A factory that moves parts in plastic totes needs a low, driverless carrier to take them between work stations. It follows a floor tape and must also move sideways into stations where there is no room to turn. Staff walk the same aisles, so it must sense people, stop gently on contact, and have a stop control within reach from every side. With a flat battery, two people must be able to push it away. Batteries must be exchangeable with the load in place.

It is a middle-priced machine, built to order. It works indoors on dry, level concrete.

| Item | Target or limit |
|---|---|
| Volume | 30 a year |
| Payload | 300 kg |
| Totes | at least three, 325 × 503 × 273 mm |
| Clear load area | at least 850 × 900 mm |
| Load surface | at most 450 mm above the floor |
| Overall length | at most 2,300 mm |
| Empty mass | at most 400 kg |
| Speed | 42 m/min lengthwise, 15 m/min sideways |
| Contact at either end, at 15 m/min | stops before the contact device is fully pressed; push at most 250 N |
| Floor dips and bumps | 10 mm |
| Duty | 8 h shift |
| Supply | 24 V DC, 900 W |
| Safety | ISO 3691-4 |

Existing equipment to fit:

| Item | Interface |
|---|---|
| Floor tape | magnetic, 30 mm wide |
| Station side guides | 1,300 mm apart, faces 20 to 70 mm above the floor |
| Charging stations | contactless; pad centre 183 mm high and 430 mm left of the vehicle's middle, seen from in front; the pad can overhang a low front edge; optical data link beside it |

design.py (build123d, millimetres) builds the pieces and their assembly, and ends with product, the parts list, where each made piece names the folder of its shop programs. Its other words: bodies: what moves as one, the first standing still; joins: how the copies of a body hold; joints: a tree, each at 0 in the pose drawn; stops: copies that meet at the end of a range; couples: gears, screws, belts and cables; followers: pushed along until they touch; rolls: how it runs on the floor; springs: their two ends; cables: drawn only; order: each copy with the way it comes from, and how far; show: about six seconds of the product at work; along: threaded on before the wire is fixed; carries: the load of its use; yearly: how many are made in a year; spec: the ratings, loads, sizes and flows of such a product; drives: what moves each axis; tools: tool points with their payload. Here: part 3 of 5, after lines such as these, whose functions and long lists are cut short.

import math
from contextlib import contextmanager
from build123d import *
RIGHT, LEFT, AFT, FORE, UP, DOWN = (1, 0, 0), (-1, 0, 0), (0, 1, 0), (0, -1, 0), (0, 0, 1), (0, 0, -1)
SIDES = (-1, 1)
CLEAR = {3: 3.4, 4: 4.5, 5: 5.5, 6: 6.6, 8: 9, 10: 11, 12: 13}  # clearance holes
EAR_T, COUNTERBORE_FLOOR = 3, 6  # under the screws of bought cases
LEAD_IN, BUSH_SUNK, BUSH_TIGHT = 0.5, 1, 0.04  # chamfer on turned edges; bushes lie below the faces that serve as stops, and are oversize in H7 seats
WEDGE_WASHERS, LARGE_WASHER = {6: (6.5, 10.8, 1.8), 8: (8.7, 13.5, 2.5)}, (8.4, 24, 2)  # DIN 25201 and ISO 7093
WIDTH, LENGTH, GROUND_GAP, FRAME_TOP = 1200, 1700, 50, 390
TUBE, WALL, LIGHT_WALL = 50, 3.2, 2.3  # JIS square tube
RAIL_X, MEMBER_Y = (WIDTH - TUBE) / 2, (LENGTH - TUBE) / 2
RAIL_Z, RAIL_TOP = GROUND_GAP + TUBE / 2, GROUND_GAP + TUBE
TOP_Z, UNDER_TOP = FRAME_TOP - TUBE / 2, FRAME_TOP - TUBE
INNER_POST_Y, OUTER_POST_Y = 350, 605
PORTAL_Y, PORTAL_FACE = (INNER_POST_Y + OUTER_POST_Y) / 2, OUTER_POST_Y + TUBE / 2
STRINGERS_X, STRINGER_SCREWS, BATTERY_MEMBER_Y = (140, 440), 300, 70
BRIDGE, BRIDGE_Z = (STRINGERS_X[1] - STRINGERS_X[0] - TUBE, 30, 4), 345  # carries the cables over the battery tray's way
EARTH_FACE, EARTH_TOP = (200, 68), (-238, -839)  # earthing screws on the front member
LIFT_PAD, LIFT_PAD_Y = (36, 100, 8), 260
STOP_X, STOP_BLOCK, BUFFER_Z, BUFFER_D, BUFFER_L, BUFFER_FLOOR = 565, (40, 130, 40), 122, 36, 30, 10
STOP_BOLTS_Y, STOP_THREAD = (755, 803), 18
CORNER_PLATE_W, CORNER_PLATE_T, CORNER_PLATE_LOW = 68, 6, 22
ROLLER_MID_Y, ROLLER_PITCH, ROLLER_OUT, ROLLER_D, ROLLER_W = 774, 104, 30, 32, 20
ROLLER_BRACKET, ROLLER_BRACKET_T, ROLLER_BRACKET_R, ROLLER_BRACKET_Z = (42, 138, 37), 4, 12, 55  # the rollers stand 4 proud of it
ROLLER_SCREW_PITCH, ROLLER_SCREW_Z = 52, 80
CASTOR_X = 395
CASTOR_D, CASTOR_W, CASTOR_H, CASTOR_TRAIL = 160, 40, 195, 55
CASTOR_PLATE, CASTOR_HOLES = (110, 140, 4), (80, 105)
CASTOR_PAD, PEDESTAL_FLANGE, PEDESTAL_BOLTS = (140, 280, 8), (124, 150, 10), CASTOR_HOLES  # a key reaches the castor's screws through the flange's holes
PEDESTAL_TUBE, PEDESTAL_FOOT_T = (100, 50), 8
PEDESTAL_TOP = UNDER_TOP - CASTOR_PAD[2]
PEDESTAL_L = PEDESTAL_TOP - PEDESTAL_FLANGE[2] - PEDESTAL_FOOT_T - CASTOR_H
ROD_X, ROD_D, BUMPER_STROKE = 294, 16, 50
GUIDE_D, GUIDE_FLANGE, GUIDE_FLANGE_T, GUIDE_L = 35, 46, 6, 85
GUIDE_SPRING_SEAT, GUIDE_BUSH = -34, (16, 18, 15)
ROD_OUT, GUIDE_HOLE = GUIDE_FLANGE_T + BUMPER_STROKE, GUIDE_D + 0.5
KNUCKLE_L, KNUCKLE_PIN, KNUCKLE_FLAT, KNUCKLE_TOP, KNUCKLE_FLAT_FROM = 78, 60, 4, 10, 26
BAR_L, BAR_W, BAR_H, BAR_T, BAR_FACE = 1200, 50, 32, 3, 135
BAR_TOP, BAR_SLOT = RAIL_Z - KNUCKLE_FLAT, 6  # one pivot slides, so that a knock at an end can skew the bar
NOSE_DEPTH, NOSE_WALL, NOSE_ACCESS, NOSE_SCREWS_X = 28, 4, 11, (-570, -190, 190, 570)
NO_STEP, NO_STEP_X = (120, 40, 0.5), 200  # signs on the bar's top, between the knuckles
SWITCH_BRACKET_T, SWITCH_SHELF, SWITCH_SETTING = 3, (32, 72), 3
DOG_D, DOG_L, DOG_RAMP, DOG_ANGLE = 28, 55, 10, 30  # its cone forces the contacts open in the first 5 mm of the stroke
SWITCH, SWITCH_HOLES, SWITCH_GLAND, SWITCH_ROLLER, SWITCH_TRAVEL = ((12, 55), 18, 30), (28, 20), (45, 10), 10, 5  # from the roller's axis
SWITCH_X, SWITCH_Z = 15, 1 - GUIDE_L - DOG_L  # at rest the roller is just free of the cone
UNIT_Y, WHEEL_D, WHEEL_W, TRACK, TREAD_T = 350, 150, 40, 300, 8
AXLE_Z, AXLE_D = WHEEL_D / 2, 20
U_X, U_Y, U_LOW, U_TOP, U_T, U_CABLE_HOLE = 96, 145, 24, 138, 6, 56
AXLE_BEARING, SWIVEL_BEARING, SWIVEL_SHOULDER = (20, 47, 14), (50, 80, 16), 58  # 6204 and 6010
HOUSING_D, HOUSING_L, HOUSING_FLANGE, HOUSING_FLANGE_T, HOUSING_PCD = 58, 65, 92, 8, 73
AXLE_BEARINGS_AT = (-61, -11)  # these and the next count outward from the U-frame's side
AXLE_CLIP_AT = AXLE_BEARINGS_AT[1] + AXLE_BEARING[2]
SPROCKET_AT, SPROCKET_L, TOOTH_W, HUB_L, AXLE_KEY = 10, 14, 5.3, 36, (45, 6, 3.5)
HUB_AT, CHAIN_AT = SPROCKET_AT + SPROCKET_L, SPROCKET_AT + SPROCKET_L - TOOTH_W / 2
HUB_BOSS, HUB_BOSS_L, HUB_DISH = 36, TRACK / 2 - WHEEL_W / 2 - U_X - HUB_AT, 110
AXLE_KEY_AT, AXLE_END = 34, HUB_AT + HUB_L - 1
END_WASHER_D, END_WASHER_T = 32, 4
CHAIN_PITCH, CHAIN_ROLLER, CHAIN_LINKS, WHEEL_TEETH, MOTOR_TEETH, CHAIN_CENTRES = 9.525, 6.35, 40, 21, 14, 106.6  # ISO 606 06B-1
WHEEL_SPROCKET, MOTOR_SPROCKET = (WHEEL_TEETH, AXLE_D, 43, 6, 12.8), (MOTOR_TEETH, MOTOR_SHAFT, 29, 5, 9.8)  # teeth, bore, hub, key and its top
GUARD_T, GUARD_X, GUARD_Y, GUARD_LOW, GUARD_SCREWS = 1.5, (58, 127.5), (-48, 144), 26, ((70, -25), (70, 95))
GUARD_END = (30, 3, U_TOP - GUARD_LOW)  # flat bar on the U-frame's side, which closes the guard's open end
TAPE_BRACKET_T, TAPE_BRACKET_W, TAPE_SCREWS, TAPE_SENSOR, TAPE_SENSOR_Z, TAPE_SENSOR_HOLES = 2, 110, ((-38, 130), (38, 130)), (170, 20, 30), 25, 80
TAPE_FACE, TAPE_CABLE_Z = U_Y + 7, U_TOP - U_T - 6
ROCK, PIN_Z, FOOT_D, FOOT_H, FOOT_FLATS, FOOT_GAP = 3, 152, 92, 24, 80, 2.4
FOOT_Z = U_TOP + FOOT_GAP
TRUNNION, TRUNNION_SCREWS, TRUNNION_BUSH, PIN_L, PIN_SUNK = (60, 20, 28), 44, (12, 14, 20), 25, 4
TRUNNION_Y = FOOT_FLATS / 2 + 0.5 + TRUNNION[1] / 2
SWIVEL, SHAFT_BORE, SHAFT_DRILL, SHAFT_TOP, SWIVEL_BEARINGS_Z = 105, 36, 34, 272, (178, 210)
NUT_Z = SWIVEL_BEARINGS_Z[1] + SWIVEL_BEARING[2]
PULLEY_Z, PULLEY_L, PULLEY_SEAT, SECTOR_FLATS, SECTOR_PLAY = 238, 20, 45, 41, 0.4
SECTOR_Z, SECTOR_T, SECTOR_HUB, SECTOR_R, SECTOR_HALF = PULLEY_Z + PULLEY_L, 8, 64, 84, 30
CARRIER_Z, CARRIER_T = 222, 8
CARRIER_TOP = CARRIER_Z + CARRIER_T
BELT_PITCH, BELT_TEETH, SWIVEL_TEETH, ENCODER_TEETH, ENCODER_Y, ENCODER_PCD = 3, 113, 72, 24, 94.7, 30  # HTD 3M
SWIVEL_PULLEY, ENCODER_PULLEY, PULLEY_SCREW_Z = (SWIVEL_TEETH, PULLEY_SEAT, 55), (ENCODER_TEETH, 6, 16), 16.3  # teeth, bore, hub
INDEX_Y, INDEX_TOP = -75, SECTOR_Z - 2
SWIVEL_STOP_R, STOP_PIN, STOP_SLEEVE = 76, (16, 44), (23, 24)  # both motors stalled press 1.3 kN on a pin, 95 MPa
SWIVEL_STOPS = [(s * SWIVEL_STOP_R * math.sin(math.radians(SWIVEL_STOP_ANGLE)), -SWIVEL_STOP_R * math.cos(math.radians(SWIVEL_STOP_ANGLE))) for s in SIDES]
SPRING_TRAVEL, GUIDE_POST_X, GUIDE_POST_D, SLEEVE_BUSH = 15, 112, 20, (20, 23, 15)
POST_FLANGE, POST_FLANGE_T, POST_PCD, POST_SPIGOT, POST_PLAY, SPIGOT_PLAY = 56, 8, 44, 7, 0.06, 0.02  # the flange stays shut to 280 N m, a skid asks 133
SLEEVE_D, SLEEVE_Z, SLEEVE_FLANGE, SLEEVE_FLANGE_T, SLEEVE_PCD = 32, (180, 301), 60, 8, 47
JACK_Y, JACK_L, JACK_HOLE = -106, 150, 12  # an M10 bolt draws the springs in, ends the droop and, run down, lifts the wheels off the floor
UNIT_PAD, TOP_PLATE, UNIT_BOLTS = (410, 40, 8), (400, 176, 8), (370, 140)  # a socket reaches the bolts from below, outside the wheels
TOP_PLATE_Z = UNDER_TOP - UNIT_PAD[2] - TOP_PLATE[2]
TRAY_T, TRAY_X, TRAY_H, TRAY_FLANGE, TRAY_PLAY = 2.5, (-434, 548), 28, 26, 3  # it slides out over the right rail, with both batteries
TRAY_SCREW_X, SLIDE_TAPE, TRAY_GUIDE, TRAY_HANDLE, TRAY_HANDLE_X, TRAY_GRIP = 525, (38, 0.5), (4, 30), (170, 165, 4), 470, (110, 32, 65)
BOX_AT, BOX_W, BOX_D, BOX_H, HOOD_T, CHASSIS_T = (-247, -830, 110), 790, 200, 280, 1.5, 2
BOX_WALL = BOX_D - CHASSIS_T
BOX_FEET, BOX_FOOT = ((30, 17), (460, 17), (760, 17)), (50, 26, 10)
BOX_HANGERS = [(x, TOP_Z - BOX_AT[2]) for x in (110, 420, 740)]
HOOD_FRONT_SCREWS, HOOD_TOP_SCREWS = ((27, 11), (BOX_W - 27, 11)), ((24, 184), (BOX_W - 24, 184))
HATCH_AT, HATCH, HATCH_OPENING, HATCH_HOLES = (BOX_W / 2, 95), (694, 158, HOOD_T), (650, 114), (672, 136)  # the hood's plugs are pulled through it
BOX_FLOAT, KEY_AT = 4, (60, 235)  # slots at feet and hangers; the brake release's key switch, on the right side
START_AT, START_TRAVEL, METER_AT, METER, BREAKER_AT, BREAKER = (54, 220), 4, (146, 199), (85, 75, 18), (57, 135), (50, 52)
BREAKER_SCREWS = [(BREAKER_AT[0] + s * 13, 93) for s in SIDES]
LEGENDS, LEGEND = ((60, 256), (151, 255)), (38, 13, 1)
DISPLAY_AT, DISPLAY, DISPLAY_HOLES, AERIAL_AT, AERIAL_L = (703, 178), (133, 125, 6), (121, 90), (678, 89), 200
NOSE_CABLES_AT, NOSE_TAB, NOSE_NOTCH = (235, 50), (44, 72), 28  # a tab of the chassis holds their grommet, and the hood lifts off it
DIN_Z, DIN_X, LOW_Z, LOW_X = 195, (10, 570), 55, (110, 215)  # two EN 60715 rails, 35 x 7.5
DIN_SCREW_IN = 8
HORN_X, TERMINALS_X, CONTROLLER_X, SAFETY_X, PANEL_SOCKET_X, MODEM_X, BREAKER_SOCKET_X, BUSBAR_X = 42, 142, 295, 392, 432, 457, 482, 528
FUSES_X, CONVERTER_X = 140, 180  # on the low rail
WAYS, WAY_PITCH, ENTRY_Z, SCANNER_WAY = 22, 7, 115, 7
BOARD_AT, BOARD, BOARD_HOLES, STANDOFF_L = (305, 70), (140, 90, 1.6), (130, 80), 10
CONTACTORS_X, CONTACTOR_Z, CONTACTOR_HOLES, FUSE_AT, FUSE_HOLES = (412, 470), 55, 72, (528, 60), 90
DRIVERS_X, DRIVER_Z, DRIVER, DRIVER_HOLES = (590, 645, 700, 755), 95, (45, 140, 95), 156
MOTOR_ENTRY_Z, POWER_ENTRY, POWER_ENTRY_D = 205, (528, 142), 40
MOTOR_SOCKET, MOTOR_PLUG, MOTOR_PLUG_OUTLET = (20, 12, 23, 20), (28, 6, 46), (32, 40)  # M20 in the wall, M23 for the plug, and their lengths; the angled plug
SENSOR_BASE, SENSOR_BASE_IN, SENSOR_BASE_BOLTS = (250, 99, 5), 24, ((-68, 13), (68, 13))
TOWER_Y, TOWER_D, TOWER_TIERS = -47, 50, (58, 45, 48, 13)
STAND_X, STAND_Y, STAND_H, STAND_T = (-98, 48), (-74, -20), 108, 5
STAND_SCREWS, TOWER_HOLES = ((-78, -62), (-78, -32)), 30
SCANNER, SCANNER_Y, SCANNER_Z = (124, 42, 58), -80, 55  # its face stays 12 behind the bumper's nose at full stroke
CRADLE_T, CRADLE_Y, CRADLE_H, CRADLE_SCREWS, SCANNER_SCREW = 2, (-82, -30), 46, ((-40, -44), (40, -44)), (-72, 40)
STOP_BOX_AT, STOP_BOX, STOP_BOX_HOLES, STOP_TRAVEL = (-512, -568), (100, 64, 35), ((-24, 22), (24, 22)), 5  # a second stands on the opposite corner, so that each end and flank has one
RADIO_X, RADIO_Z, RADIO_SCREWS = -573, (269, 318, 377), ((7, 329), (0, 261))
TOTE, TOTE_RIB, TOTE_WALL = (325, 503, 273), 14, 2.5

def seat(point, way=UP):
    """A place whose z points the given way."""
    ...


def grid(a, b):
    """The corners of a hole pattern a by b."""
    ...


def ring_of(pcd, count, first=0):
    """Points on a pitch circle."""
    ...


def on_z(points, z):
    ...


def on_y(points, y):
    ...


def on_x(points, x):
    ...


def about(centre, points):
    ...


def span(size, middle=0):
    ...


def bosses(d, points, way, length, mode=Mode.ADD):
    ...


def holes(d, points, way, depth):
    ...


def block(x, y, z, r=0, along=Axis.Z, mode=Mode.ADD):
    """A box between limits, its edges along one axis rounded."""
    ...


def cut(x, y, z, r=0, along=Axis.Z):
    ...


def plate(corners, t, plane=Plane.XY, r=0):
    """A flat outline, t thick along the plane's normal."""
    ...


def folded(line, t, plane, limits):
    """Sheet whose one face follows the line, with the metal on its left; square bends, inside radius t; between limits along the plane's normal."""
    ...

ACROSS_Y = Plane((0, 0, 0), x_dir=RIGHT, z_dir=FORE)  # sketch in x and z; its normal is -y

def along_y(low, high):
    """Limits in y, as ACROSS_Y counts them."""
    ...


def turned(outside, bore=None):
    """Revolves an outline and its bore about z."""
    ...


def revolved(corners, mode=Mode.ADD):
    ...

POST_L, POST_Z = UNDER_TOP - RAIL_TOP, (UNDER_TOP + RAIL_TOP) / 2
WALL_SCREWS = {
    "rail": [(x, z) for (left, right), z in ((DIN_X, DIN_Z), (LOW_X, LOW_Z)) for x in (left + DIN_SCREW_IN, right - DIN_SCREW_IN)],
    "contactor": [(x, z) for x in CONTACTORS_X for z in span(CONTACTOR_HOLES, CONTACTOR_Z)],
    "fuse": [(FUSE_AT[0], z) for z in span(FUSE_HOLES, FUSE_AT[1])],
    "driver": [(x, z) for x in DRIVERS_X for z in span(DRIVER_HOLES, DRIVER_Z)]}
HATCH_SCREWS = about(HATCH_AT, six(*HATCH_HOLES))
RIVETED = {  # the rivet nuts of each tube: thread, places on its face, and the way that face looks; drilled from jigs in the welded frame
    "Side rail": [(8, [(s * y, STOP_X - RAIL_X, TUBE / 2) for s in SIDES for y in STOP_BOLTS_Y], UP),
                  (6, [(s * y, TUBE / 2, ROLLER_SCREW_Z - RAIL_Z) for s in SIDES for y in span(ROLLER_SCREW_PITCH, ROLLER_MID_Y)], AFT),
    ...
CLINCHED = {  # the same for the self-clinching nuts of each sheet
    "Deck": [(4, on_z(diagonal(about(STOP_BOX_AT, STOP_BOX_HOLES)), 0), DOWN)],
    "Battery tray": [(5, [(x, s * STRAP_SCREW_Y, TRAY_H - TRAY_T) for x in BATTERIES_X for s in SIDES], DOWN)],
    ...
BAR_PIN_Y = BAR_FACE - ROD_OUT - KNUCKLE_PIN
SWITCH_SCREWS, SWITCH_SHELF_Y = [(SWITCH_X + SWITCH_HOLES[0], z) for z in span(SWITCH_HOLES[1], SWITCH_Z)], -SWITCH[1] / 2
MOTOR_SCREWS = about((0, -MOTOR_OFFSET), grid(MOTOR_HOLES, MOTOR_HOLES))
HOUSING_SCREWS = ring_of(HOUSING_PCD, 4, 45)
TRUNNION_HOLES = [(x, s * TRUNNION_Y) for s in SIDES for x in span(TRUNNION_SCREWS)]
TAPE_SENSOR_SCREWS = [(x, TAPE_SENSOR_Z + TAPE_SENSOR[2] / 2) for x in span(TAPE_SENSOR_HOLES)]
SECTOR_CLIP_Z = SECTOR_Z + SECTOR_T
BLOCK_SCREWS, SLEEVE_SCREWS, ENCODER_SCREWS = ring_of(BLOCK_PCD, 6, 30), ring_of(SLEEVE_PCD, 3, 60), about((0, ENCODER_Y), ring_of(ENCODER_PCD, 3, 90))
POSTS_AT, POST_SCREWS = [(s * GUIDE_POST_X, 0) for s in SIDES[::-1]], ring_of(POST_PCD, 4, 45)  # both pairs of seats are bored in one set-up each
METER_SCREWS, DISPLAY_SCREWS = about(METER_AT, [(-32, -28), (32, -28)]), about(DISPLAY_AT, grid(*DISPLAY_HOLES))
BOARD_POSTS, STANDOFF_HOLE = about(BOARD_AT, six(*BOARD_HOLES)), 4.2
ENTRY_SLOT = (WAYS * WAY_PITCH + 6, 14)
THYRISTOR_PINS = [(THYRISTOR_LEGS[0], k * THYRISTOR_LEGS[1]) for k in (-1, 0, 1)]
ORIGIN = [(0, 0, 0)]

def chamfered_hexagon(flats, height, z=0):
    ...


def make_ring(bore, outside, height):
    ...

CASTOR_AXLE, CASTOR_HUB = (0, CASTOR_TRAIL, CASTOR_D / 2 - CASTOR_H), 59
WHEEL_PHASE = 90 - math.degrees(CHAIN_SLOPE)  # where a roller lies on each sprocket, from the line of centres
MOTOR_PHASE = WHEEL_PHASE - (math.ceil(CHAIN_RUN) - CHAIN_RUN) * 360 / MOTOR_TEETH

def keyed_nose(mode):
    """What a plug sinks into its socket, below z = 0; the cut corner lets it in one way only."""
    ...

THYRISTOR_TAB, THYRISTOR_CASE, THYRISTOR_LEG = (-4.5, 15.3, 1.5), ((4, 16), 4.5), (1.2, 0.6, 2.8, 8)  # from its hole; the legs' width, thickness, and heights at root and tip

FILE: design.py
def make_thyristor():
    """Lies on its tab, with its legs bent up through the board."""
    (end, w, t), (case, h), (leg_w, leg_t, root, tip) = THYRISTOR_TAB, THYRISTOR_CASE, THYRISTOR_LEG
    with BuildPart() as thyristor:
        block((end, case[1]), span(w), (0, t))
        block(case, span(w), (0, h))
        holes(4.1, ORIGIN, UP, t)
        for x, y in THYRISTOR_PINS:
            folded([(case[1], root), (x + leg_t / 2, root), (x + leg_t / 2, tip)], leg_t, ACROSS_Y, along_y(*span(leg_w, y)))
    return thyristor.part


def make_din_rail(left, right):
    half = [(13.5, 0), (13.5, 6.5), (17.5, 6.5), (17.5, 7.5), (12.5, 7.5), (12.5, 1)]
    with BuildPart() as rail:
        plate(half + [(-y, z) for y, z in half[::-1]], right - left, Plane.YZ.offset(left))
        holes(CLEAR[4], [(x, 0, 0) for x in (left + DIN_SCREW_IN, right - DIN_SCREW_IN)], UP, 1)
    return rail.part


HORN, TERMINALS, CONTROLLER, SAFETY, CONVERTER, BUSBAR = (32, 66, 80), (WAYS * WAY_PITCH + 10, 56, 48), (140, 90, 82), (45, 96, 112), (40, 90, 98), (60, 66, 52)
RAIL_SOCKET, RAIL_PLUG, MODEM, FUSES = (30, 66, 52), (26, 36, 34), (18, 90, 70), (18, 66, 52)


def make_rail_device(size, ways):
    """A case that clips over the rail's flanges, with screw terminals along its upper and lower edge."""
    w, h, depth = size
    with BuildPart() as device:
        block(span(w), span(h), (4, depth), 1.5, Axis.X)
        cut(span(w), span(33.8), (4, 7.5))
        cut(span(w), span(35), (6.5, 7.5))
        for s in SIDES:
            cut(span(w), (s * (h / 2 - 13), s * h), (depth - 14, depth))
        holes(4, [((k - (ways - 1) / 2) * WAY_PITCH, s * (h / 2 - 6), depth - 14) for k in range(ways) for s in SIDES], DOWN, 3)
    return device.part


def make_rail_socket():
    """Its face is at z = 0."""
    with BuildPart() as socket:
        add(Pos(0, 0, -RAIL_SOCKET[2]) * make_rail_device(RAIL_SOCKET, 4))
        keyed_nose(Mode.SUBTRACT)
    return socket.part


def make_motor_socket():
    """The wall's outer face is at z = 0."""
    inner, inner_l, outer, outer_l = MOTOR_SOCKET
    with BuildPart() as socket:
        turned((-inner_l, (inner, 0), (MOTOR_PLUG[0], 4), (outer, outer_l)))
    return socket.part


def make_motor_plug():
    """On the socket's axis; its cable leaves along y."""
    d, start, end = MOTOR_PLUG
    with BuildPart() as plug:
        turned((start, (d, MOTOR_SOCKET[3] + 2), (d - 4, end)))
        holes(MOTOR_SOCKET[2], [(0, 0, start)], UP, MOTOR_SOCKET[3] - start)
        bosses(18, [(0, 0, MOTOR_PLUG_OUTLET[0])], AFT, MOTOR_PLUG_OUTLET[1])
    return plug.part


def make_socket_nut():
    with BuildPart() as nut:
        add(chamfered_hexagon(26, 5))
        holes(MOTOR_SOCKET[0], ORIGIN, UP, 5)
    return nut.part


def make_key_switch():
    with BuildPart() as switch:
        turned((-40, (20, -14), (22, 0), (30, 12)))
        cut(span(10), span(2.5), (4, 12))  # keyhole
    return switch.part


def make_entry_strip():
    length, h = ENTRY_SLOT
    with BuildPart() as strip:
        for z, t, more in ((-2, 2, 5), (0, CHASSIS_T, 0), (CHASSIS_T, 2, 5)):
            with BuildSketch(Plane.XY.offset(z)):
                SlotCenterToCenter(length - 4, h + more)
            extrude(amount=t)
        holes(5, [((k - (WAYS - 1) / 2) * WAY_PITCH, 0, -2) for k in range(WAYS)], UP, CHASSIS_T + 4)
        holes(6.2, [((SCANNER_WAY - (WAYS - 1) / 2) * WAY_PITCH, 0, -2)], UP, CHASSIS_T + 4)
    return strip.part


def make_start_bezel():
    with BuildPart() as bezel:
        turned((-40, (20, -14), (22, 0), (48, 12)))
        holes(36.3, [(0, 0, 12)], DOWN, 10)
    return bezel.part


def make_start_lens():
    with BuildPart() as lens:
        bosses(36, [(0, 0, 2 + START_TRAVEL)], UP, 20)
        fillet(lens.edges().sort_by(Axis.Z)[-1], 8)
    return lens.part


def make_panel_nut():
    with BuildPart() as nut:
        add(make_ring(22, 29, 5))
        holes(2.4, on_z(ring_of(29, 8), 0), UP, 5)
    return nut.part


METER_SILL = -METER[1] / 2 + 30


def make_meter_case():
    w, h, d = METER
    with BuildPart() as case:
        block(span(w), span(h), (0, 4), 2)
        block(span(w), (-h / 2, METER_SILL), (0, d), 2)
        bosses(52, ORIGIN, DOWN, 28)
        bosses(4, [(x, 0, -28) for x in span(24)], DOWN, 8)
        holes(3, [(x - METER_AT[0], z - METER_AT[1], 0) for x, z in METER_SCREWS], UP, 8)
        holes(6, [(0, METER_SILL - 14, d)], DOWN, 1)  # zero screw
    return case.part


def make_meter_window():
    w, h, d = METER
    with BuildPart() as window:
        block(span(w), (METER_SILL, h / 2), (4, d), 2)
        with Locations((0, METER_SILL - 14, d)):
            with PolarLocations(48, 11, 55, 70, endpoint=True):
                Box(6, 0.8, 0.6, mode=Mode.SUBTRACT)  # scale ticks
    return window.part


def make_breaker():
    w, h = BREAKER
    with BuildPart() as breaker:
        block(span(w), span(h), (-HOOD_T, 4))
        block(span(w), (-h / 2 - 26, h / 2 + 8), (-55, -HOOD_T), 2)
        block(span(w - 14), (2, 10), (4, 13), 2, Axis.X)  # tie bar of the two handles
        bosses(6, on_z(grid(w - 22, h - 10), 4), UP, 1.5)  # screw heads
        holes(4, [(x - BREAKER_AT[0], z - BREAKER_AT[1], -HOOD_T) for x, z in BREAKER_SCREWS], DOWN, 10)
    return breaker.part


def make_display():
    w, h, t = DISPLAY
    with BuildPart() as display:
        block(span(w), span(h), (0, t), 3)
        cut(span(w - 22), span(h - 28), (t - 0.6, t), 1)
        block(span(w - 25), span(h - 13), (-32, 0), 2)
        holes(3, on_z(grid(*DISPLAY_HOLES), 0), UP, t - 0.8)
    return display.part


def make_aerial_socket():
    with BuildPart() as socket:
        turned((-12, (12, 0), (18, 22), (15, 52)))
    return socket.part


def make_aerial():
    with BuildPart() as whip:
        revolved([(0, 52), (5, 52), (5, 110), (3, 118), (3, AERIAL_L - 10), (3.8, AERIAL_L - 9), (3.8, AERIAL_L), (0, AERIAL_L)])
    return whip.part


def make_radio():
    """Its back is at y = 0; z counts from the floor."""
    low, waist, top = RADIO_Z
    with BuildPart() as radio:
        block(span(50), (-27, 0), (low, waist), 4, Axis.Y)
        block(span(39), (-22, 0), (waist, top - 18), 2)
        block(span(39), (-26, 0), (top - 18, top), 5, Axis.X)
        block(span(24), (-10, 0), (low - 15, low), 3, Axis.Y)
        holes(CLEAR[4], on_y(RADIO_SCREWS, 0), FORE, 30)
        holes(8, on_y(RADIO_SCREWS, -COUNTERBORE_FLOOR), FORE, 30)
    return radio.part


STOP_COLLAR_H = 40


def make_stop_box():
    w, d, h = STOP_BOX
    with BuildPart() as box:
        block(span(w), span(d), (0, h), 5)
        fillet(box.edges().group_by(Axis.Z)[-1], 2)
        holes(CLEAR[4], on_z(STOP_BOX_HOLES, 0), UP, h)
        holes(8, on_z(STOP_BOX_HOLES, COUNTERBORE_FLOOR), UP, h)
        bosses(18, [(w / 2, 0, h - 13)], RIGHT, 20)  # gland
        bosses(7, on_z(grid(w - 16, d - 16), h), UP, 2)  # the lid's screw heads
    return box.part


def make_stop_collar():
    with BuildPart() as collar:
        turned((0, (44, 12), (38, 24), (42, STOP_COLLAR_H - 4)))
        holes(20.2, [(0, 0, 8)], UP, STOP_COLLAR_H)
        with PolarLocations(20, 2, 30):
            add(Solid.make_box(24, 14, 13, Plane((-12, -7, 18))), mode=Mode.SUBTRACT)  # windows that show the stem
    return collar.part


def make_stop_head():
    top = STOP_COLLAR_H + 15
    with BuildPart() as head:
        revolved([(0, 8 + STOP_TRAVEL), (10, 8 + STOP_TRAVEL), (10, STOP_COLLAR_H + 1), (21, STOP_COLLAR_H + 1), (25, top - 8), (25, top), (0, top)])
        fillet(head.edges().group_by(Axis.Z)[-1].filter_by(GeomType.CIRCLE), 5)
    return head.part


def make_tote():
    w, length, h = TOTE
    inner_w, inner_l = w - 2 * TOTE_RIB, length - 2 * TOTE_RIB
    with BuildPart() as tote:
        block(span(inner_w), span(inner_l), (0, h), 6)
        for z in (2, h - 34, h - 3):  # flanges
            block(span(w), span(length), (z, z + 3), 12)
        for s in SIDES:
            for inset in (18, 42):  # corner ribs
                block(span(3, s * (w / 2 - inset)), span(length), (2, h))
                block(span(w), span(3, s * (length / 2 - inset - 12 * (inset > 20))), (2, h))
            block(span(3, s * 70), span(length), (h - 34, h))
            for y in (45, 125):
                block(span(w), span(3, s * y), (h - 34, h))
        block(span(w - 84), span(length - 10), (h - 60, h - 57))
        block(span(137), span(length), (h - 14, h))  # grips
        cut(span(inner_w - 2 * TOTE_WALL), span(inner_l - 2 * TOTE_WALL), (3, h), 4)
    return tote.part


# ---------------------------------------------------------------- places and order of assembly

PLACES, BODIES, ORDER, JOINS, JOINTS, STOPS, COUPLES, FOLLOWERS, SPRINGS, DRIVES, WHEELS = {}, {"frame": []}, [], [], [], [], [], [], [], [], []
SCREWS, OPEN_STEPS = {}, [ORDER]
SCREW_KINDS = {"ISO4762": "Cap screw", "ISO7380": "Button screw", "ISO4017": "Hexagon bolt", "DIN6921": "Flange bolt", "ISO4026": "Set screw", "ISO10642": "Countersunk screw"}
CAP, BUTTON, HEX, FLANGED, GRUB, SUNK = SCREW_KINDS
HERE, HALF_TURN = Location(), Rot(0, 0, 180)
ENDS = {"front": HERE, "rear": HALF_TURN}


def numbers(vector):
    return [round(v, 4) + 0 for v in vector]


def join(how, these, those):
    JOINS.extend([a, b, how] for a in these for b in those)


class Jig:
    """A frame of reference on one body. What is fitted in it is listed with its place, its body and its step."""

    def __init__(self, frame=HERE, body="frame"):
        self.frame, self.body = frame, body

    def at(self, place=HERE, body=None):
        return Jig(self.frame * place, body or self.body)

    def point(self, p):
        return numbers((self.frame * Pos(*p)).position)

    def way(self, v):
        return numbers((self.frame * Pos(*v)).position - self.frame.position)

    def add(self, piece, *places):
        listed, names = PLACES.setdefault(piece, []), []
        for place in places or [HERE]:
            listed.append(self.frame * (place if isinstance(place, Location) else Pos(*place)))
            names.append(f"{piece}-{len(listed)}")
        BODIES.setdefault(self.body, []).extend(names)
        return names

    def step(self, names, way=None, travel=0, **words):
        """One step: straight from a way, along a path of moves, or in place."""
        if way:
            words.update({"from": self.way(way), "travel": travel})
        if "path" in words:
            words["path"] = [self.way(move) for move in words["path"]]
        OPEN_STEPS[-1].append({"put": names, **words})
        return names

    def fit(self, piece, places=(), way=None, travel=0, **words):
        return self.step(self.add(piece, *places), way, travel, **words)

    def fit_along(self, piece, points, way, travel):
        """Copies that stand on points and come from the way that their z points."""
        return self.fit(piece, [seat(p, way) for p in points], way, travel)

    def screws(self, standard, d, length, points, way, *then):
        """Their heads face the way; then: further moves to get clear."""
        piece = f"{SCREW_KINDS[standard]} M{d}x{length}"
        SCREWS[piece] = standard, d, length
        if then:
            return self.fit(piece, [seat(p, way) for p in points], path=[Vector(way) * (length + 2), *then])
        return self.fit_along(piece, points, way, length + 2)

    def locked_screws(self, standard, d, length, points, way):
        """On wedge-locking washers."""
        self.fit_along(f"Wedge washer M{d}", points, way, 10)
        return self.screws(standard, d, length, [Vector(p) + Vector(way) * WEDGE_WASHERS[d][2] for p in points], way)

    @contextmanager
    def group(self, name, way, travel):
        """Built aside, then brought in as one."""
        OPEN_STEPS.append([])
        yield
        steps = OPEN_STEPS.pop()
        OPEN_STEPS[-1].append({"group": name, "steps": steps})
        self.step(["@" + name], way, travel)

    def joint(self, name, kind, at=(0, 0, 0), axis=UP, **words):
        """A new body that moves on this one; it gets a jig in the same frame."""
        JOINTS.append({"name": name, "type": kind, "on": self.body, "moves": name, "at": self.point(at), "axis": self.way(axis), **words})
        return Jig(self.frame, name)


FRAME = Jig()
CORNERS = [(s, t) for t in SIDES for s in SIDES]


def fit_nuts(piece):
    """In every copy: rivet nuts are set after the powder coat, self-clinching nuts pressed in before it."""
    kind, how, nuts = ("Rivet", "crimp", RIVETED[piece]) if piece in RIVETED else ("Clinch", "press", CLINCHED[piece])
    for k, place in enumerate(PLACES[piece], 1):
        for d, points, way in nuts:
            join(how, Jig(place).fit_along(f"{kind} nut M{d}", points, way, 15), [f"{piece}-{k}"])

def weld_frame():
    rails = FRAME.add("Side rail", *[half * Location((-RAIL_X, 0, RAIL_Z), (0, 0, 90)) for half in ENDS.values()])
    FRAME.step(rails[:1])
    members = FRAME.add("Front member", (0, -MEMBER_Y, RAIL_Z)) + FRAME.add("Rear member", HALF_TURN * Pos(0, -MEMBER_Y, RAIL_Z))
    bearers = FRAME.add("Battery member", *[(0, s * BATTERY_MEMBER_Y, RAIL_Z) for s in SIDES])
    FRAME.step(members + bearers, UP, 100)
    FRAME.step(rails[1:], RIGHT, 100)
    join("weld", members + bearers, rails)
    for s, bearer in zip(SIDES, bearers):
        place = (sum(TRAY_X) / 2, s * (BATTERY_MEMBER_Y + (TUBE + TRAY_GUIDE[0]) / 2), RAIL_TOP - TRAY_GUIDE[1] / 2)
        join("weld", FRAME.fit("Tray guide", [place], UP, 100), [bearer])
    posts = {}
    for s, t in CORNERS:
        rail = [rails[s > 0]]
        plug = Location(Plane((s * RAIL_X, t * LENGTH / 2, RAIL_Z), x_dir=(-s, 0, 0), z_dir=(0, -t, 0)))
        join("weld", FRAME.fit("Rail plug", [plug], (0, t, 0), 30), rail)
        join("weld", FRAME.fit("Lifting pad", [(s * RAIL_X, t * LIFT_PAD_Y, GROUND_GAP - LIFT_PAD[2])], DOWN, 30), rail)
        for y in (INNER_POST_Y, OUTER_POST_Y):
            place = Location(Plane((s * RAIL_X, t * y, POST_Z), x_dir=UP, z_dir=(s, 0, 0)))
            posts[s, t * y] = FRAME.fit("Corner post" if (s, t * y) == (-1, -OUTER_POST_Y) else "Post", [place], UP, 300)
            join("weld", posts[s, t * y], rail)
    cross, short = {}, {}
    for t in SIDES:
        for y, outward in ((INNER_POST_Y, -t), (OUTER_POST_Y, t)):
            place = Location((0, t * y, TOP_Z), (0, 0, 180 if outward > 0 else 0))
            cross[t * y] = FRAME.fit("Front cross rail" if t * y == -OUTER_POST_Y else "Cross rail", [place], UP, 100)
            join("weld", cross[t * y], posts[-1, t * y] + posts[1, t * y])
        pair = cross[t * INNER_POST_Y] + cross[t * OUTER_POST_Y]
        for s in SIDES:
            top = FRAME.fit("Top rail", [Location((s * RAIL_X, t * PORTAL_Y, TOP_Z), (0, 0, s * 90))], UP, 100)
            join("weld", top, pair + posts[s, t * INNER_POST_Y] + posts[s, t * OUTER_POST_Y])
        short[t] = FRAME.fit("Short stringer", [Location((s * STRINGERS_X[0], t * PORTAL_Y, TOP_Z), (0, 0, 90)) for s in SIDES], UP, 100)
        join("weld", short[t], pair)
        join("weld", FRAME.fit("Castor pad", [(s * CASTOR_X, t * PORTAL_Y, PEDESTAL_TOP) for s in SIDES], DOWN, 400), pair)
    stringers = [FRAME.fit("Left stringer" if s * x == -STRINGERS_X[1] else "Stringer", [Location((s * x, 0, TOP_Z), (0, 0, 90))], UP, 100)[0] for x in STRINGERS_X for s in SIDES]
    join("weld", stringers, cross[-INNER_POST_Y] + cross[INNER_POST_Y])
    bridges = FRAME.fit("Cable bridge", [(s * sum(STRINGERS_X) / 2, 0, BRIDGE_Z) for s in SIDES], UP, 100)
    for k, bridge in enumerate(bridges):
        join("weld", [bridge], stringers[k::2])
    for t in SIDES:
        for y, over in zip(span(UNIT_BOLTS[1], UNIT_Y), (stringers[:2], short[t])):
            join("weld", FRAME.fit("Unit pad", [(0, t * y, UNDER_TOP - UNIT_PAD[2])], DOWN, 400), over)
    for piece in RIVETED:
        fit_nuts(piece)
    FRAME.screws(CAP, 5, 12, on_y([EARTH_FACE], -LENGTH / 2), FORE)
    FRAME.screws(CAP, 4, 10, on_z([EARTH_TOP], RAIL_TOP), UP)
    return bearers, (rails[0], posts[-1, -INNER_POST_Y], cross, bridges)


def fit_castor(name, jig):
    flange_z, top = PEDESTAL_TOP - PEDESTAL_FLANGE[2], jig.at(Pos(0, 0, CASTOR_H))
    with jig.group(name + " pedestal", DOWN, 350):
        foot = top.fit("Pedestal foot")
        column = jig.fit("Pedestal column", [Location(Plane((0, 0, flange_z - PEDESTAL_L / 2), x_dir=UP, z_dir=AFT))], UP, 30)
        join("weld", column, foot + jig.fit("Pedestal flange", [(0, 0, flange_z)], UP, 30))
        fork = top.joint(name + " castor", "hinge")
        wheel = fork.joint(name + " castor wheel", "hinge", CASTOR_AXLE, RIGHT).add("Castor wheel", Location(CASTOR_AXLE, (0, 90, 0)))
        top.step(top.add("Castor plate") + fork.add("Castor fork") + wheel, DOWN, 30)
        for s in SIDES:
            top.fit("Lock nut M10", [seat((s * CASTOR_HOLES[0] / 2, y, -CASTOR_PLATE[2]), DOWN) for y in span(CASTOR_HOLES[1])], (s, 0, 0), 40)
        top.screws(CAP, 10, 25, on_z(grid(*CASTOR_HOLES), PEDESTAL_FOOT_T), UP)
    jig.screws(HEX, 10, 30, on_z(grid(*PEDESTAL_BOLTS), flange_z), DOWN)
    jig.fit_along("Lock nut M10", on_z(grid(*PEDESTAL_BOLTS), UNDER_TOP), UP, 60)
    WHEELS.append([name + " castor wheel", *wheel])


def bearing(number, fixed, turning, z, way, travel):
    outer, inner = fixed.add(f"Bearing {number} outer ring", (0, 0, z)), turning.add(f"Bearing {number} inner ring", (0, 0, z))
    fixed.step(outer + inner, way, travel)
    return outer, inner


def axle_frames(side):
    """The axle's frame, z outward, and the chain's, x toward the motor."""
    axle = side.at(Location((U_X, 0, AXLE_Z), (0, 90, 0)))
    return axle, axle.at(Rot(0, 0, 90))


def fit_wheel_drive(name, side, outward):
    """Axle, gear motor, chain, guard and wheel on one side of a U-frame."""
    fixed, line = axle_frames(side)
    turning = line.at(Rot(0, 0, WHEEL_PHASE)).joint(name + " wheel", "hinge", axis=(0, 0, outward))
    with fixed.group(name + " axle box", UP, 90):
        housing = fixed.fit("Axle housing")
        with fixed.group(name + " axle", UP, 90):
            axle = turning.fit("Axle")
            for z, way, travel in zip(AXLE_BEARINGS_AT, (DOWN, UP), (30, 80)):
                join("press", bearing(6204, fixed, turning, z, way, travel)[1], axle)
        join("snap", fixed.fit("Bore circlip 47", [(0, 0, AXLE_CLIP_AT)], UP, 70), housing)
    fixed.screws(SUNK, 6, 14, on_z(HOUSING_SCREWS, HOUSING_FLANGE_T), UP)
    turning.fit("Axle spacer", [(0, 0, AXLE_CLIP_AT)], UP, 70)
    turning.fit("Axle key", [(AXLE_D / 2 - AXLE_KEY[2], 0, AXLE_KEY_AT)], RIGHT, 50)
    large = turning.fit("Wheel sprocket", [(0, 0, SPROCKET_AT)], UP, 60)
    motor = fixed.at(Pos(0, CHAIN_CENTRES, -U_T))
    output = line.at(Pos(CHAIN_CENTRES, 0, 0) * Rot(0, 0, MOTOR_PHASE)).joint(name + " motor", "hinge", axis=(0, 0, outward))
    unit = motor.step(motor.add("Gear motor") + output.add("Gear motor shaft", (0, 0, -U_T)), AFT, 120)
    motor.locked_screws(CAP, 8, 20, on_z(MOTOR_SCREWS, U_T), UP)  # tightened once the chain is taut: the key passes its runs by 2
    small = output.fit("Motor sprocket", [(0, 0, SPROCKET_AT)], UP, 60)
    output.screws(GRUB, 4, 5, [(MOTOR_SPROCKET[2] / 2, 0, SPROCKET_AT + (SPROCKET_L - TOOTH_W) / 2)], RIGHT)
    chain = line.fit("Chain", [(0, 0, CHAIN_AT)], in_place="wound")
    tread = turning.add("Wheel tread", (0, 0, HUB_AT + HUB_BOSS_L))
    turning.step(turning.add("Wheel hub", (0, 0, HUB_AT)) + tread, UP, 70)
    turning.fit("End washer", [(0, 0, HUB_AT + HUB_L)], UP, 30)
    turning.locked_screws(CAP, 8, 20, [(0, 0, HUB_AT + HUB_L + END_WASHER_T)], UP)
    side.fit("Chain guard", way=AFT, travel=200)
    side.screws(BUTTON, 5, 8, on_z(GUARD_SCREWS, U_TOP + GUARD_T), UP)
    COUPLES.append({"follows": name + " motor", "drive": name + " wheel", "between": small + large, "belt": chain[0]})
    DRIVES.append({"joint": name + " wheel", "by": unit, "rated": 16, "peak": 24, "speed": 535, "brake": True})  # 0.64 N m x 30 x 0.85
    WHEELS.append([name + " wheel", *tread])


def fit_tape_sensor(side):
    bracket = side.fit("Tape bracket", way=AFT, travel=60)
    join("snap", side.fit_along("Sensor grommet", [(0, TAPE_FACE, TAPE_CABLE_Z)], AFT, 20), bracket)
    side.screws(BUTTON, 5, 8, on_z(TAPE_SCREWS, U_TOP + TAPE_BRACKET_T), UP)
    side.fit("Tape sensor", [(0, TAPE_FACE, TAPE_SENSOR_Z)], AFT, 30)
    side.screws(CAP, 4, 30, on_y(TAPE_SENSOR_SCREWS, TAPE_FACE + TAPE_SENSOR[1]), AFT)
    side.fit("Lock nut M4", [seat(p, FORE) for p in on_y(TAPE_SENSOR_SCREWS, TAPE_FACE - TAPE_BRACKET_T)], path=[(0, -9, 0), (0, 0, -40)])


def fit_pulley(piece, jig, hub):
    pulley = jig.fit(piece, [(0, 0, PULLEY_Z)], UP, 50)
    jig.screws(GRUB, 4, 5, [(hub / 2, 0, PULLEY_Z + PULLEY_SCREW_Z)], RIGHT)
    return pulley


def fit_drive_unit(end, top):
    carrier = top.joint(end + " suspension", "slide", (0, 0, CARRIER_Z), range=[-SPRING_TRAVEL, SPRING_TRAVEL])
    swivel = carrier.joint(end + " swivel", "hinge", (0, 0, NUT_Z), range=[-SWIVEL, SWIVEL])
    rocker = swivel.joint(end + " rocker", "hinge", (0, 0, PIN_Z), AFT, range=[-ROCK, ROCK])
    encoder = carrier.at(Pos(0, ENCODER_Y, 0))
    dial = encoder.joint(end + " encoder", "hinge", (0, 0, PULLEY_Z))
    facing = 1 if end == "front" else -1
    with top.group(end + " drive unit", DOWN, 350):
        u_frame = rocker.fit("U-frame")
        for half in ENDS.values():
            join("weld", rocker.at(half).fit("Guard end", [(U_X + GUARD_END[0] / 2, GUARD_Y[0] - GUARD_END[1] / 2 - 0.5, GUARD_LOW)], RIGHT, 30), u_frame)
        for half, outward in ((HERE, facing), (HALF_TURN, -facing)):
            fit_wheel_drive(f"{end} {'right' if outward > 0 else 'left'}", rocker.at(half), outward)
        for half in ENDS.values():
            fit_tape_sensor(rocker.at(half))
        with rocker.group(end + " swivel foot", UP, 30):
            shaft = swivel.fit("Swivel shaft", [(0, 0, FOOT_Z)])
            for z, way in ((FOOT_Z, DOWN), (SHAFT_TOP, UP)):
                join("press", swivel.fit_along("Cable liner", [(0, 0, z)], way, 30), shaft)
            for s in SIDES:
                way = (0, s, 0)
                with rocker.group(f"{end} trunnion {s + 2}", way, 30):
                    trunnion = rocker.fit("Trunnion block", [(0, s * TRUNNION_Y, U_TOP)])
                    join("press", rocker.fit_along("Trunnion bush", [(0, s * (TRUNNION_Y - TRUNNION[1] / 2), PIN_Z)], way, 30), trunnion)
                swivel.fit_along("Trunnion pin", [(0, s * (FOOT_FLATS / 2 - PIN_SUNK), PIN_Z)], way, 45)
        rocker.locked_screws(CAP, 6, 40, on_z(TRUNNION_HOLES, U_TOP + TRUNNION[2]), UP)
        with carrier.group(end + " carrier", UP, 110):
            housing = carrier.fit("Swivel block", [(0, 0, CARRIER_Z)])
            join("press", bearing(6010, carrier, swivel, SWIVEL_BEARINGS_Z[1], DOWN, 70)[0], housing)
            swivel.fit("Bearing spacer", [(0, 0, SWIVEL_BEARINGS_Z[0] + SWIVEL_BEARING[2])], DOWN, 60)
            join("press", bearing(6010, carrier, swivel, SWIVEL_BEARINGS_Z[0], DOWN, 40)[0], housing)
            join("snap", carrier.fit("Bore circlip 80", [(0, 0, SWIVEL_BEARINGS_Z[0] - 2.5)], DOWN, 30), housing)
            with carrier.group(end + " carrier plate", UP, 30):
                weldment = carrier.fit("Carrier", [(0, 0, CARRIER_Z)])
                pins = carrier.fit("Stop pin", on_z(SWIVEL_STOPS, CARRIER_Z), UP, 30)
                join("weld", pins, weldment)
            carrier.screws(CAP, 6, 16, on_z(BLOCK_SCREWS, CARRIER_TOP), UP)
            sleeves = []
            for half in ENDS.values():
                guide = carrier.at(half * Pos(GUIDE_POST_X, 0, 0))
                with guide.group(f"{end} sleeve {len(sleeves) + 1}", UP, 70):
                    sleeves += guide.fit("Guide sleeve", [(0, 0, CARRIER_TOP)])
                    for z, way in ((SLEEVE_Z[0] + BUSH_SUNK, DOWN), (SLEEVE_Z[1] - SLEEVE_BUSH[2] - BUSH_SUNK, UP)):
                        join("press", guide.fit("Sleeve bush", [(0, 0, z)], way, 30), sleeves[-1:])
                guide.screws(CAP, 5, 14, on_z(SLEEVE_SCREWS, CARRIER_Z), DOWN)
            encoder.step(encoder.add("Encoder", (0, 0, CARRIER_Z)) + dial.add("Encoder shaft", (0, 0, CARRIER_Z)), DOWN, 90)
            carrier.screws(CAP, 3, 14, on_z(ENCODER_SCREWS, CARRIER_TOP), UP)
            carrier.fit("Index switch", [(0, INDEX_Y, INDEX_TOP)], UP, 60)
            carrier.fit_along("Thin nut M12x1", [(0, INDEX_Y, CARRIER_TOP)], UP, 40)
            carrier.screws(HEX, 10, JACK_L, [(0, JACK_Y, CARRIER_Z)], DOWN)
            carrier.fit("Nut M10", [(0, JACK_Y, CARRIER_TOP)], UP, JACK_L)
        swivel.fit("Swivel nut", [(0, 0, NUT_Z)], UP, 50)
        pulleys = fit_pulley("Encoder pulley", dial, ENCODER_PULLEY[2]) + fit_pulley("Swivel pulley", swivel, SWIVEL_PULLEY[2])
        belt = carrier.fit("Encoder belt", [(0, 0, PULLEY_Z + 1.85)], in_place="wound")  # endless: it goes on together with both pulleys
        buffers = carrier.fit("Stop sleeve", on_z(SWIVEL_STOPS, CARRIER_Z + STOP_PIN[1] - STOP_SLEEVE[1]), UP, 50)
        for buffer, pin in zip(buffers, pins):
            join("glue", [buffer], [pin])
        sector = swivel.fit("Sector", [(0, 0, SECTOR_Z)], UP, 30)
        join("snap", swivel.fit("Shaft circlip 45", [(0, 0, SECTOR_CLIP_Z)], UP, 30), shaft)
        seat_z, over = CARRIER_TOP + SLEEVE_FLANGE_T, TOP_PLATE_Z + TOP_PLATE[2]
        for at, copy in zip(POSTS_AT, carrier.fit("Suspension spring", on_z(POSTS_AT, seat_z), UP, 80)):
            SPRINGS.append({"copy": copy, "from": [carrier.body, top.point((*at, seat_z))], "to": ["frame", top.point((*at, TOP_PLATE_Z - POST_FLANGE_T))]})
        with top.group(end + " hanger", UP, 215):
            hanger = top.fit("Top plate", [(0, 0, TOP_PLATE_Z)])
            posts = top.fit("Guide post", on_z(POSTS_AT, TOP_PLATE_Z), DOWN, 30)
            top.screws(CAP, 6, 14, [p for at in POSTS_AT for p in on_z(about(at, POST_SCREWS), over)], UP)
        jack = carrier.fit("Lock nut M10", [(0, JACK_Y, over + SPRING_TRAVEL)], UP, 40)  # the bolt stands 8 through the plate while the springs are still free
    top.locked_screws(HEX, 8, 20, on_z(grid(*UNIT_BOLTS), TOP_PLATE_Z), DOWN)
    COUPLES.append({"follows": dial.body, "drive": swivel.body, "between": pulleys, "belt": belt[0]})
    STOPS.extend([{"joint": carrier.body, "at": SPRING_TRAVEL, "between": [sleeves[0], posts[0]]},
                  {"joint": carrier.body, "at": -SPRING_TRAVEL, "between": jack + hanger},
                  *[{"joint": swivel.body, "at": s * SWIVEL, "between": sector + [buffer]} for s, buffer in zip(SIDES, buffers)]])
    return carrier, swivel, rocker


def rod_frame(half, s):
    return half * Location((s * ROD_X, -LENGTH / 2, RAIL_Z), (90, 0, 0))


def fit_bumper(end, half):
    nose = FRAME.at(half)
    bar = nose.joint(end + " bumper", "slide", (0, -LENGTH / 2, RAIL_Z), AFT, range=[0, BUMPER_STROKE])
    for s, hand in zip(SIDES, ("first", "second")):
        fixed, moving = Jig(rod_frame(half, s)), Jig(rod_frame(half, s), bar.body)
        with fixed.group(f"{end} {hand} guide", UP, 100):
            guide = fixed.fit("Bumper guide")
            for z, way, travel in ((BUSH_SUNK - GUIDE_L, DOWN, 30), (GUIDE_SPRING_SEAT - GUIDE_BUSH[2] - BUSH_SUNK, UP, 70)):
                join("press", fixed.fit("Bumper bush", [(0, 0, z)], way, travel), guide)
        fixed.fit("Switch bracket", way=DOWN, travel=45)
        fixed.fit_along("Lock nut", [(0, 0, -TUBE - SWITCH_BRACKET_T)], DOWN, 45)
        switch = fixed.at(Pos(SWITCH_X, 0, SWITCH_Z))
        lever = switch.joint(f"{end} {hand} switch", "slide", axis=RIGHT, range=[0, SWITCH_TRAVEL])
        plunger = lever.add("Bumper switch plunger")
        switch.step(switch.add("Bumper switch") + plunger, AFT, 30)
        fixed.screws(CAP, 4, 30, on_y(SWITCH_SCREWS, -SWITCH_SHELF_Y), AFT)
        fixed.fit_along("Lock nut M4", on_y(SWITCH_SCREWS, SWITCH_SHELF_Y - SWITCH_BRACKET_T), FORE, 15)
        coil = fixed.fit("Bumper spring", [(0, 0, GUIDE_SPRING_SEAT)], UP, 60)
        SPRINGS.append({"copy": coil[0], "from": ["frame", fixed.point((0, 0, GUIDE_SPRING_SEAT))], "to": [bar.body, fixed.point((0, 0, ROD_OUT))]})
        with moving.group(f"{end} {hand} rod", UP, 160):
            moving.fit("Bumper rod")
            knuckle = moving.fit("Knuckle", [(0, 0, ROD_OUT)], UP, 30)
        dog = moving.fit("Switch dog", [(0, 0, -GUIDE_L - DOG_L)], AFT, 40)
        moving.locked_screws(CAP, 8, 70, [(0, 0, -GUIDE_L - DOG_L)], DOWN)
        FOLLOWERS.append({"joint": lever.body, "between": plunger + dog, "toward": -1})
    STOPS.extend([{"joint": bar.body, "at": 0, "between": dog + guide}, {"joint": bar.body, "at": BUMPER_STROKE, "between": knuckle + guide}])
    face = bar.at(Pos(0, -LENGTH / 2 - BAR_FACE, BAR_TOP))
    angle = face.fit("Bumper bar", [Rot(0, 180, 0)], DOWN, 60)
    pins = [(s * ROD_X, BAR_PIN_Y) for s in SIDES]
    face.screws(CAP, 8, 30, on_z(pins, KNUCKLE_FLAT + KNUCKLE_TOP), UP)
    face.fit_along("Large washer M8", on_z(pins, -BAR_T), DOWN, 40)
    face.fit_along("Lock nut M8", on_z(pins, -BAR_T - LARGE_WASHER[2]), DOWN, 40)  # run up until the bar just pivots
    face.fit("Bumper nose", [(0, 0, -BAR_H / 2)], FORE, 30)
    face.screws(BUTTON, 5, 16, [(x, -NOSE_WALL, -BAR_H / 2) for x in NOSE_SCREWS_X], FORE)
    face.fit_along("Lock nut M5", [(x, BAR_T, -BAR_H / 2) for x in NOSE_SCREWS_X], AFT, 20)
    join("glue", face.fit("No-step mark", [(s * NO_STEP_X, BAR_W / 2, 0) for s in SIDES], UP, 30), angle)


def fit_corner_stop(jig):
    """The rail's end is at y = 0."""
    jig.fit("Stop block", [(0, 0, RAIL_TOP)], FORE, 150)
    bolts = [(0, LENGTH / 2 - y) for y in STOP_BOLTS_Y]
    jig.screws(CAP, 8, 55, on_z(bolts, RAIL_TOP + STOP_BLOCK[2]), UP)
    jig.fit("Corner plate", way=FORE, travel=30)
    jig.screws(CAP, 8, 16, [(0, -CORNER_PLATE_T, RAIL_Z)], FORE)
    jig.fit_along("Corner buffer", [(0, -CORNER_PLATE_T, BUFFER_Z)], FORE, 30)
    jig.screws(CAP, 8, 30, [(0, -CORNER_PLATE_T - BUFFER_FLOOR, BUFFER_Z)], FORE)


def fit_rollers(name, jig):
    with jig.group(name + " rollers", LEFT, 60):
        jig.fit("Roller bracket")
        for k, y in enumerate(span(ROLLER_PITCH), 1):
            stud = jig.at(Pos(-ROLLER_OUT, y, 0))
            stud.step(stud.add("Roller stud") + stud.joint(f"{name} roller {k}", "hinge").add("Guide roller"), DOWN, 40)
            nut = stud.fit("Nut M12", [(0, 0, ROLLER_BRACKET_T)], UP, 40)
            join("press", stud.fit("Nut cap", [(0, 0, ROLLER_BRACKET_T)], UP, 40), nut)
    jig.screws(CAP, 6, 16, [(-ROLLER_BRACKET_T, y, ROLLER_SCREW_Z - ROLLER_BRACKET_Z) for y in span(ROLLER_SCREW_PITCH)], LEFT)


def fit_standoffs(wall, posts, sheet):
    """Pressed into the wall from behind."""
    join("press", wall.fit("Stand-off", on_z(posts, -CHASSIS_T), DOWN, 20), sheet)


def fit_board(piece, wall, at, posts, *then):
    fitted = wall.fit(piece, [(*at, BOARD_Z)], UP, 150)
    wall.screws(CAP, 3, 6, on_z(posts, BOARD_Z + BOARD[2]), UP, *then)
    return fitted


BOX = FRAME.at(Pos(*BOX_AT))
BACK, PANEL = BOX.at(seat((0, BOX_WALL, 0), FORE)), BOX.at(seat((0, 0, 0), FORE))  # x and height, z toward the front
BOARD_Z = STANDOFF_L - CHASSIS_T
HOOD_PLUGS = {"Panel": PANEL_SOCKET_X, "Breaker": BREAKER_SOCKET_X}
MOTOR_SOCKETS = [seat((x, MOTOR_ENTRY_Z, -CHASSIS_T), DOWN) for x in DRIVERS_X]


def fit_control_box():
    BOX.fit("Box foot", on_z(BOX_FEET, -BOX_FOOT[2]), UP, 30)
    with BOX.group("chassis", FORE, 250):
        chassis = BOX.fit("Chassis")
        fit_nuts("Chassis")
        fit_standoffs(BACK, BOARD_POSTS, chassis)
        fit_board("Interface board", BACK, BOARD_AT, BOARD_POSTS, (0, 0, 40), (0, 60, 0), (0, 0, 170))
        rail, low_rail = BACK.fit("DIN rail", [(0, DIN_Z, 0)], UP, 220), BACK.fit("Low DIN rail", [(0, LOW_Z, 0)], UP, 150)
        BACK.screws(CAP, 4, 6, on_z(WALL_SCREWS["rail"], 1), UP)
        for piece, x in (("Horn", HORN_X), ("Terminal row", TERMINALS_X), ("Controller", CONTROLLER_X), ("Safety relay", SAFETY_X), ("Radio modem", MODEM_X), ("Bus block", BUSBAR_X)):
            join("snap", BACK.fit(piece, [(x, DIN_Z, 0)], UP, 220), rail)
        for name, x in HOOD_PLUGS.items():
            join("snap", BACK.fit(name + " socket", [(x, DIN_Z, RAIL_SOCKET[2])], UP, 220), rail)
        for piece, x in (("Control fuses", FUSES_X), ("Converter", CONVERTER_X)):
            join("snap", BACK.fit(piece, [(x, LOW_Z, 0)], path=[(0, 0, 80), (0, 20, 0), (0, 0, 140)]), low_rail)
        BACK.fit("Contactor", [(x, CONTACTOR_Z, 0) for x in CONTACTORS_X], path=[(0, 0, 120), (0, 20, 0), (0, 0, 100)])
        BACK.fit("Charge fuse", [(*FUSE_AT, 0)], path=[(0, 0, 120), (0, 20, 0), (0, 0, 100)])
        BACK.fit("Motor driver", [(x, DRIVER_Z, 0) for x in DRIVERS_X], path=[(0, 0, 60), (0, 20, 0), (0, 0, 160)])
        BACK.screws(CAP, 4, 8, on_z(WALL_SCREWS["contactor"] + WALL_SCREWS["fuse"] + WALL_SCREWS["driver"], EAR_T), UP, (0, 0, 150))
        for piece, points in (("Entry strip", [(TERMINALS_X, ENTRY_Z, -CHASSIS_T)]), ("Grommet 40", [(*POWER_ENTRY, 0)])):
            join("snap", BACK.fit(piece, points, DOWN, 20), chassis)
        join("snap", PANEL.fit("Grommet 20", [(*NOSE_CABLES_AT, -HOOD_T)], UP, 20), chassis)
        BACK.fit("Motor socket", MOTOR_SOCKETS, DOWN, 20)
        BACK.fit("Socket nut", [(x, MOTOR_ENTRY_Z, 0) for x in DRIVERS_X], UP, 220)
    BOX.screws(CAP, 6, 25, on_z(BOX_FEET, CHASSIS_T), UP)
    BOX.screws(CAP, 5, 12, on_y(BOX_HANGERS, BOX_WALL), FORE)
    with BOX.group("hood", UP, 300):
        hood = BOX.fit("Hood")
        fit_nuts("Hood")
        start = PANEL.at(Pos(*START_AT, 0))
        start.step(start.add("Start button") + start.joint("start button", "slide", axis=DOWN, range=[0, START_TRAVEL]).add("Start button lens"), UP, 50)
        start.fit_along("Button nut", [(0, 0, -HOOD_T)], DOWN, 220)
        case, window = PANEL.step(PANEL.add("Voltmeter", (*METER_AT, 0)) + PANEL.add("Voltmeter window", (*METER_AT, 0)), UP, 50)
        join("glue", [window], [case])
        PANEL.screws(CAP, 3, 8, on_z(METER_SCREWS, -HOOD_T), DOWN)
        PANEL.fit("Breaker", [(*BREAKER_AT, 0)], DOWN, 230)
        PANEL.screws(BUTTON, 4, 8, on_z(BREAKER_SCREWS, 0), UP)
        PANEL.fit("Display", [(*DISPLAY_AT, 0)], UP, 50)
        PANEL.screws(CAP, 3, 6, on_z(DISPLAY_SCREWS, -HOOD_T), DOWN)
        PANEL.step(PANEL.add("Aerial socket", (*AERIAL_AT, 0)) + PANEL.add("Aerial", (*AERIAL_AT, 0)), UP, 30)
        PANEL.fit_along("Thin nut M12x1", [(*AERIAL_AT, -HOOD_T)], DOWN, 220)
        join("glue", PANEL.fit("Legend plate", on_z(LEGENDS, 0), UP, 30), hood)
        BOX.fit_along("Release key switch", on_x([KEY_AT], BOX_W), RIGHT, 50)
        BOX.fit_along("Button nut", on_x([KEY_AT], BOX_W - HOOD_T), LEFT, 50)
    BOX.screws(BUTTON, 4, 8, on_y(HOOD_FRONT_SCREWS, 0), FORE)
    BOX.screws(BUTTON, 4, 8, on_z(HOOD_TOP_SCREWS, BOX_H), UP)
    for name, x in HOOD_PLUGS.items():
        BACK.fit(name + " plug", [(x, DIN_Z, RAIL_SOCKET[2])], path=[(0, 0, 20), (0, 150, 0)])
    BOX.fit("Hatch", [(*HATCH_AT, BOX_H)], UP, 30)
    BOX.screws(BUTTON, 4, 8, on_z(HATCH_SCREWS, BOX_H + HOOD_T), UP)
    BACK.fit("Motor plug", MOTOR_SOCKETS, DOWN, 20)


def nose_jig(half):
    return FRAME.at(half * Pos(0, -LENGTH / 2, RAIL_TOP))


def fit_sensor_base(end, jig):
    t = SENSOR_BASE[2]
    with jig.group(end + " sensor base", FORE, 150):
        jig.fit("Sensor base")
        jig.fit("Sensor cradle", way=UP, travel=30)
        jig.screws(CAP, 5, 8, on_z(CRADLE_SCREWS, t + CRADLE_T), UP)
        jig.fit("Obstacle sensor", [(0, SCANNER_Y, SCANNER_Z)], UP, 60)
        for s in SIDES:
            jig.screws(CAP, 4, 10, on_x([SCANNER_SCREW], s * (SCANNER[0] / 2 + CRADLE_T)), (s, 0, 0))
        if end == "front":
            with jig.group("tower", AFT, 120):
                jig.fit("Tower stand")
                jig.step([jig.add(piece, (0, TOWER_Y, STAND_H))[0] for piece in ("Tower body", "Tower amber lens", "Tower red lens", "Tower cap")], UP, 30)
                jig.screws(CAP, 4, 12, [(x, TOWER_Y, STAND_H - STAND_T) for x in span(TOWER_HOLES)], DOWN)
            jig.screws(CAP, 5, 10, on_z(STAND_SCREWS, 0), DOWN)
    jig.screws(CAP, 6, 16, on_z(SENSOR_BASE_BOLTS, t), UP)
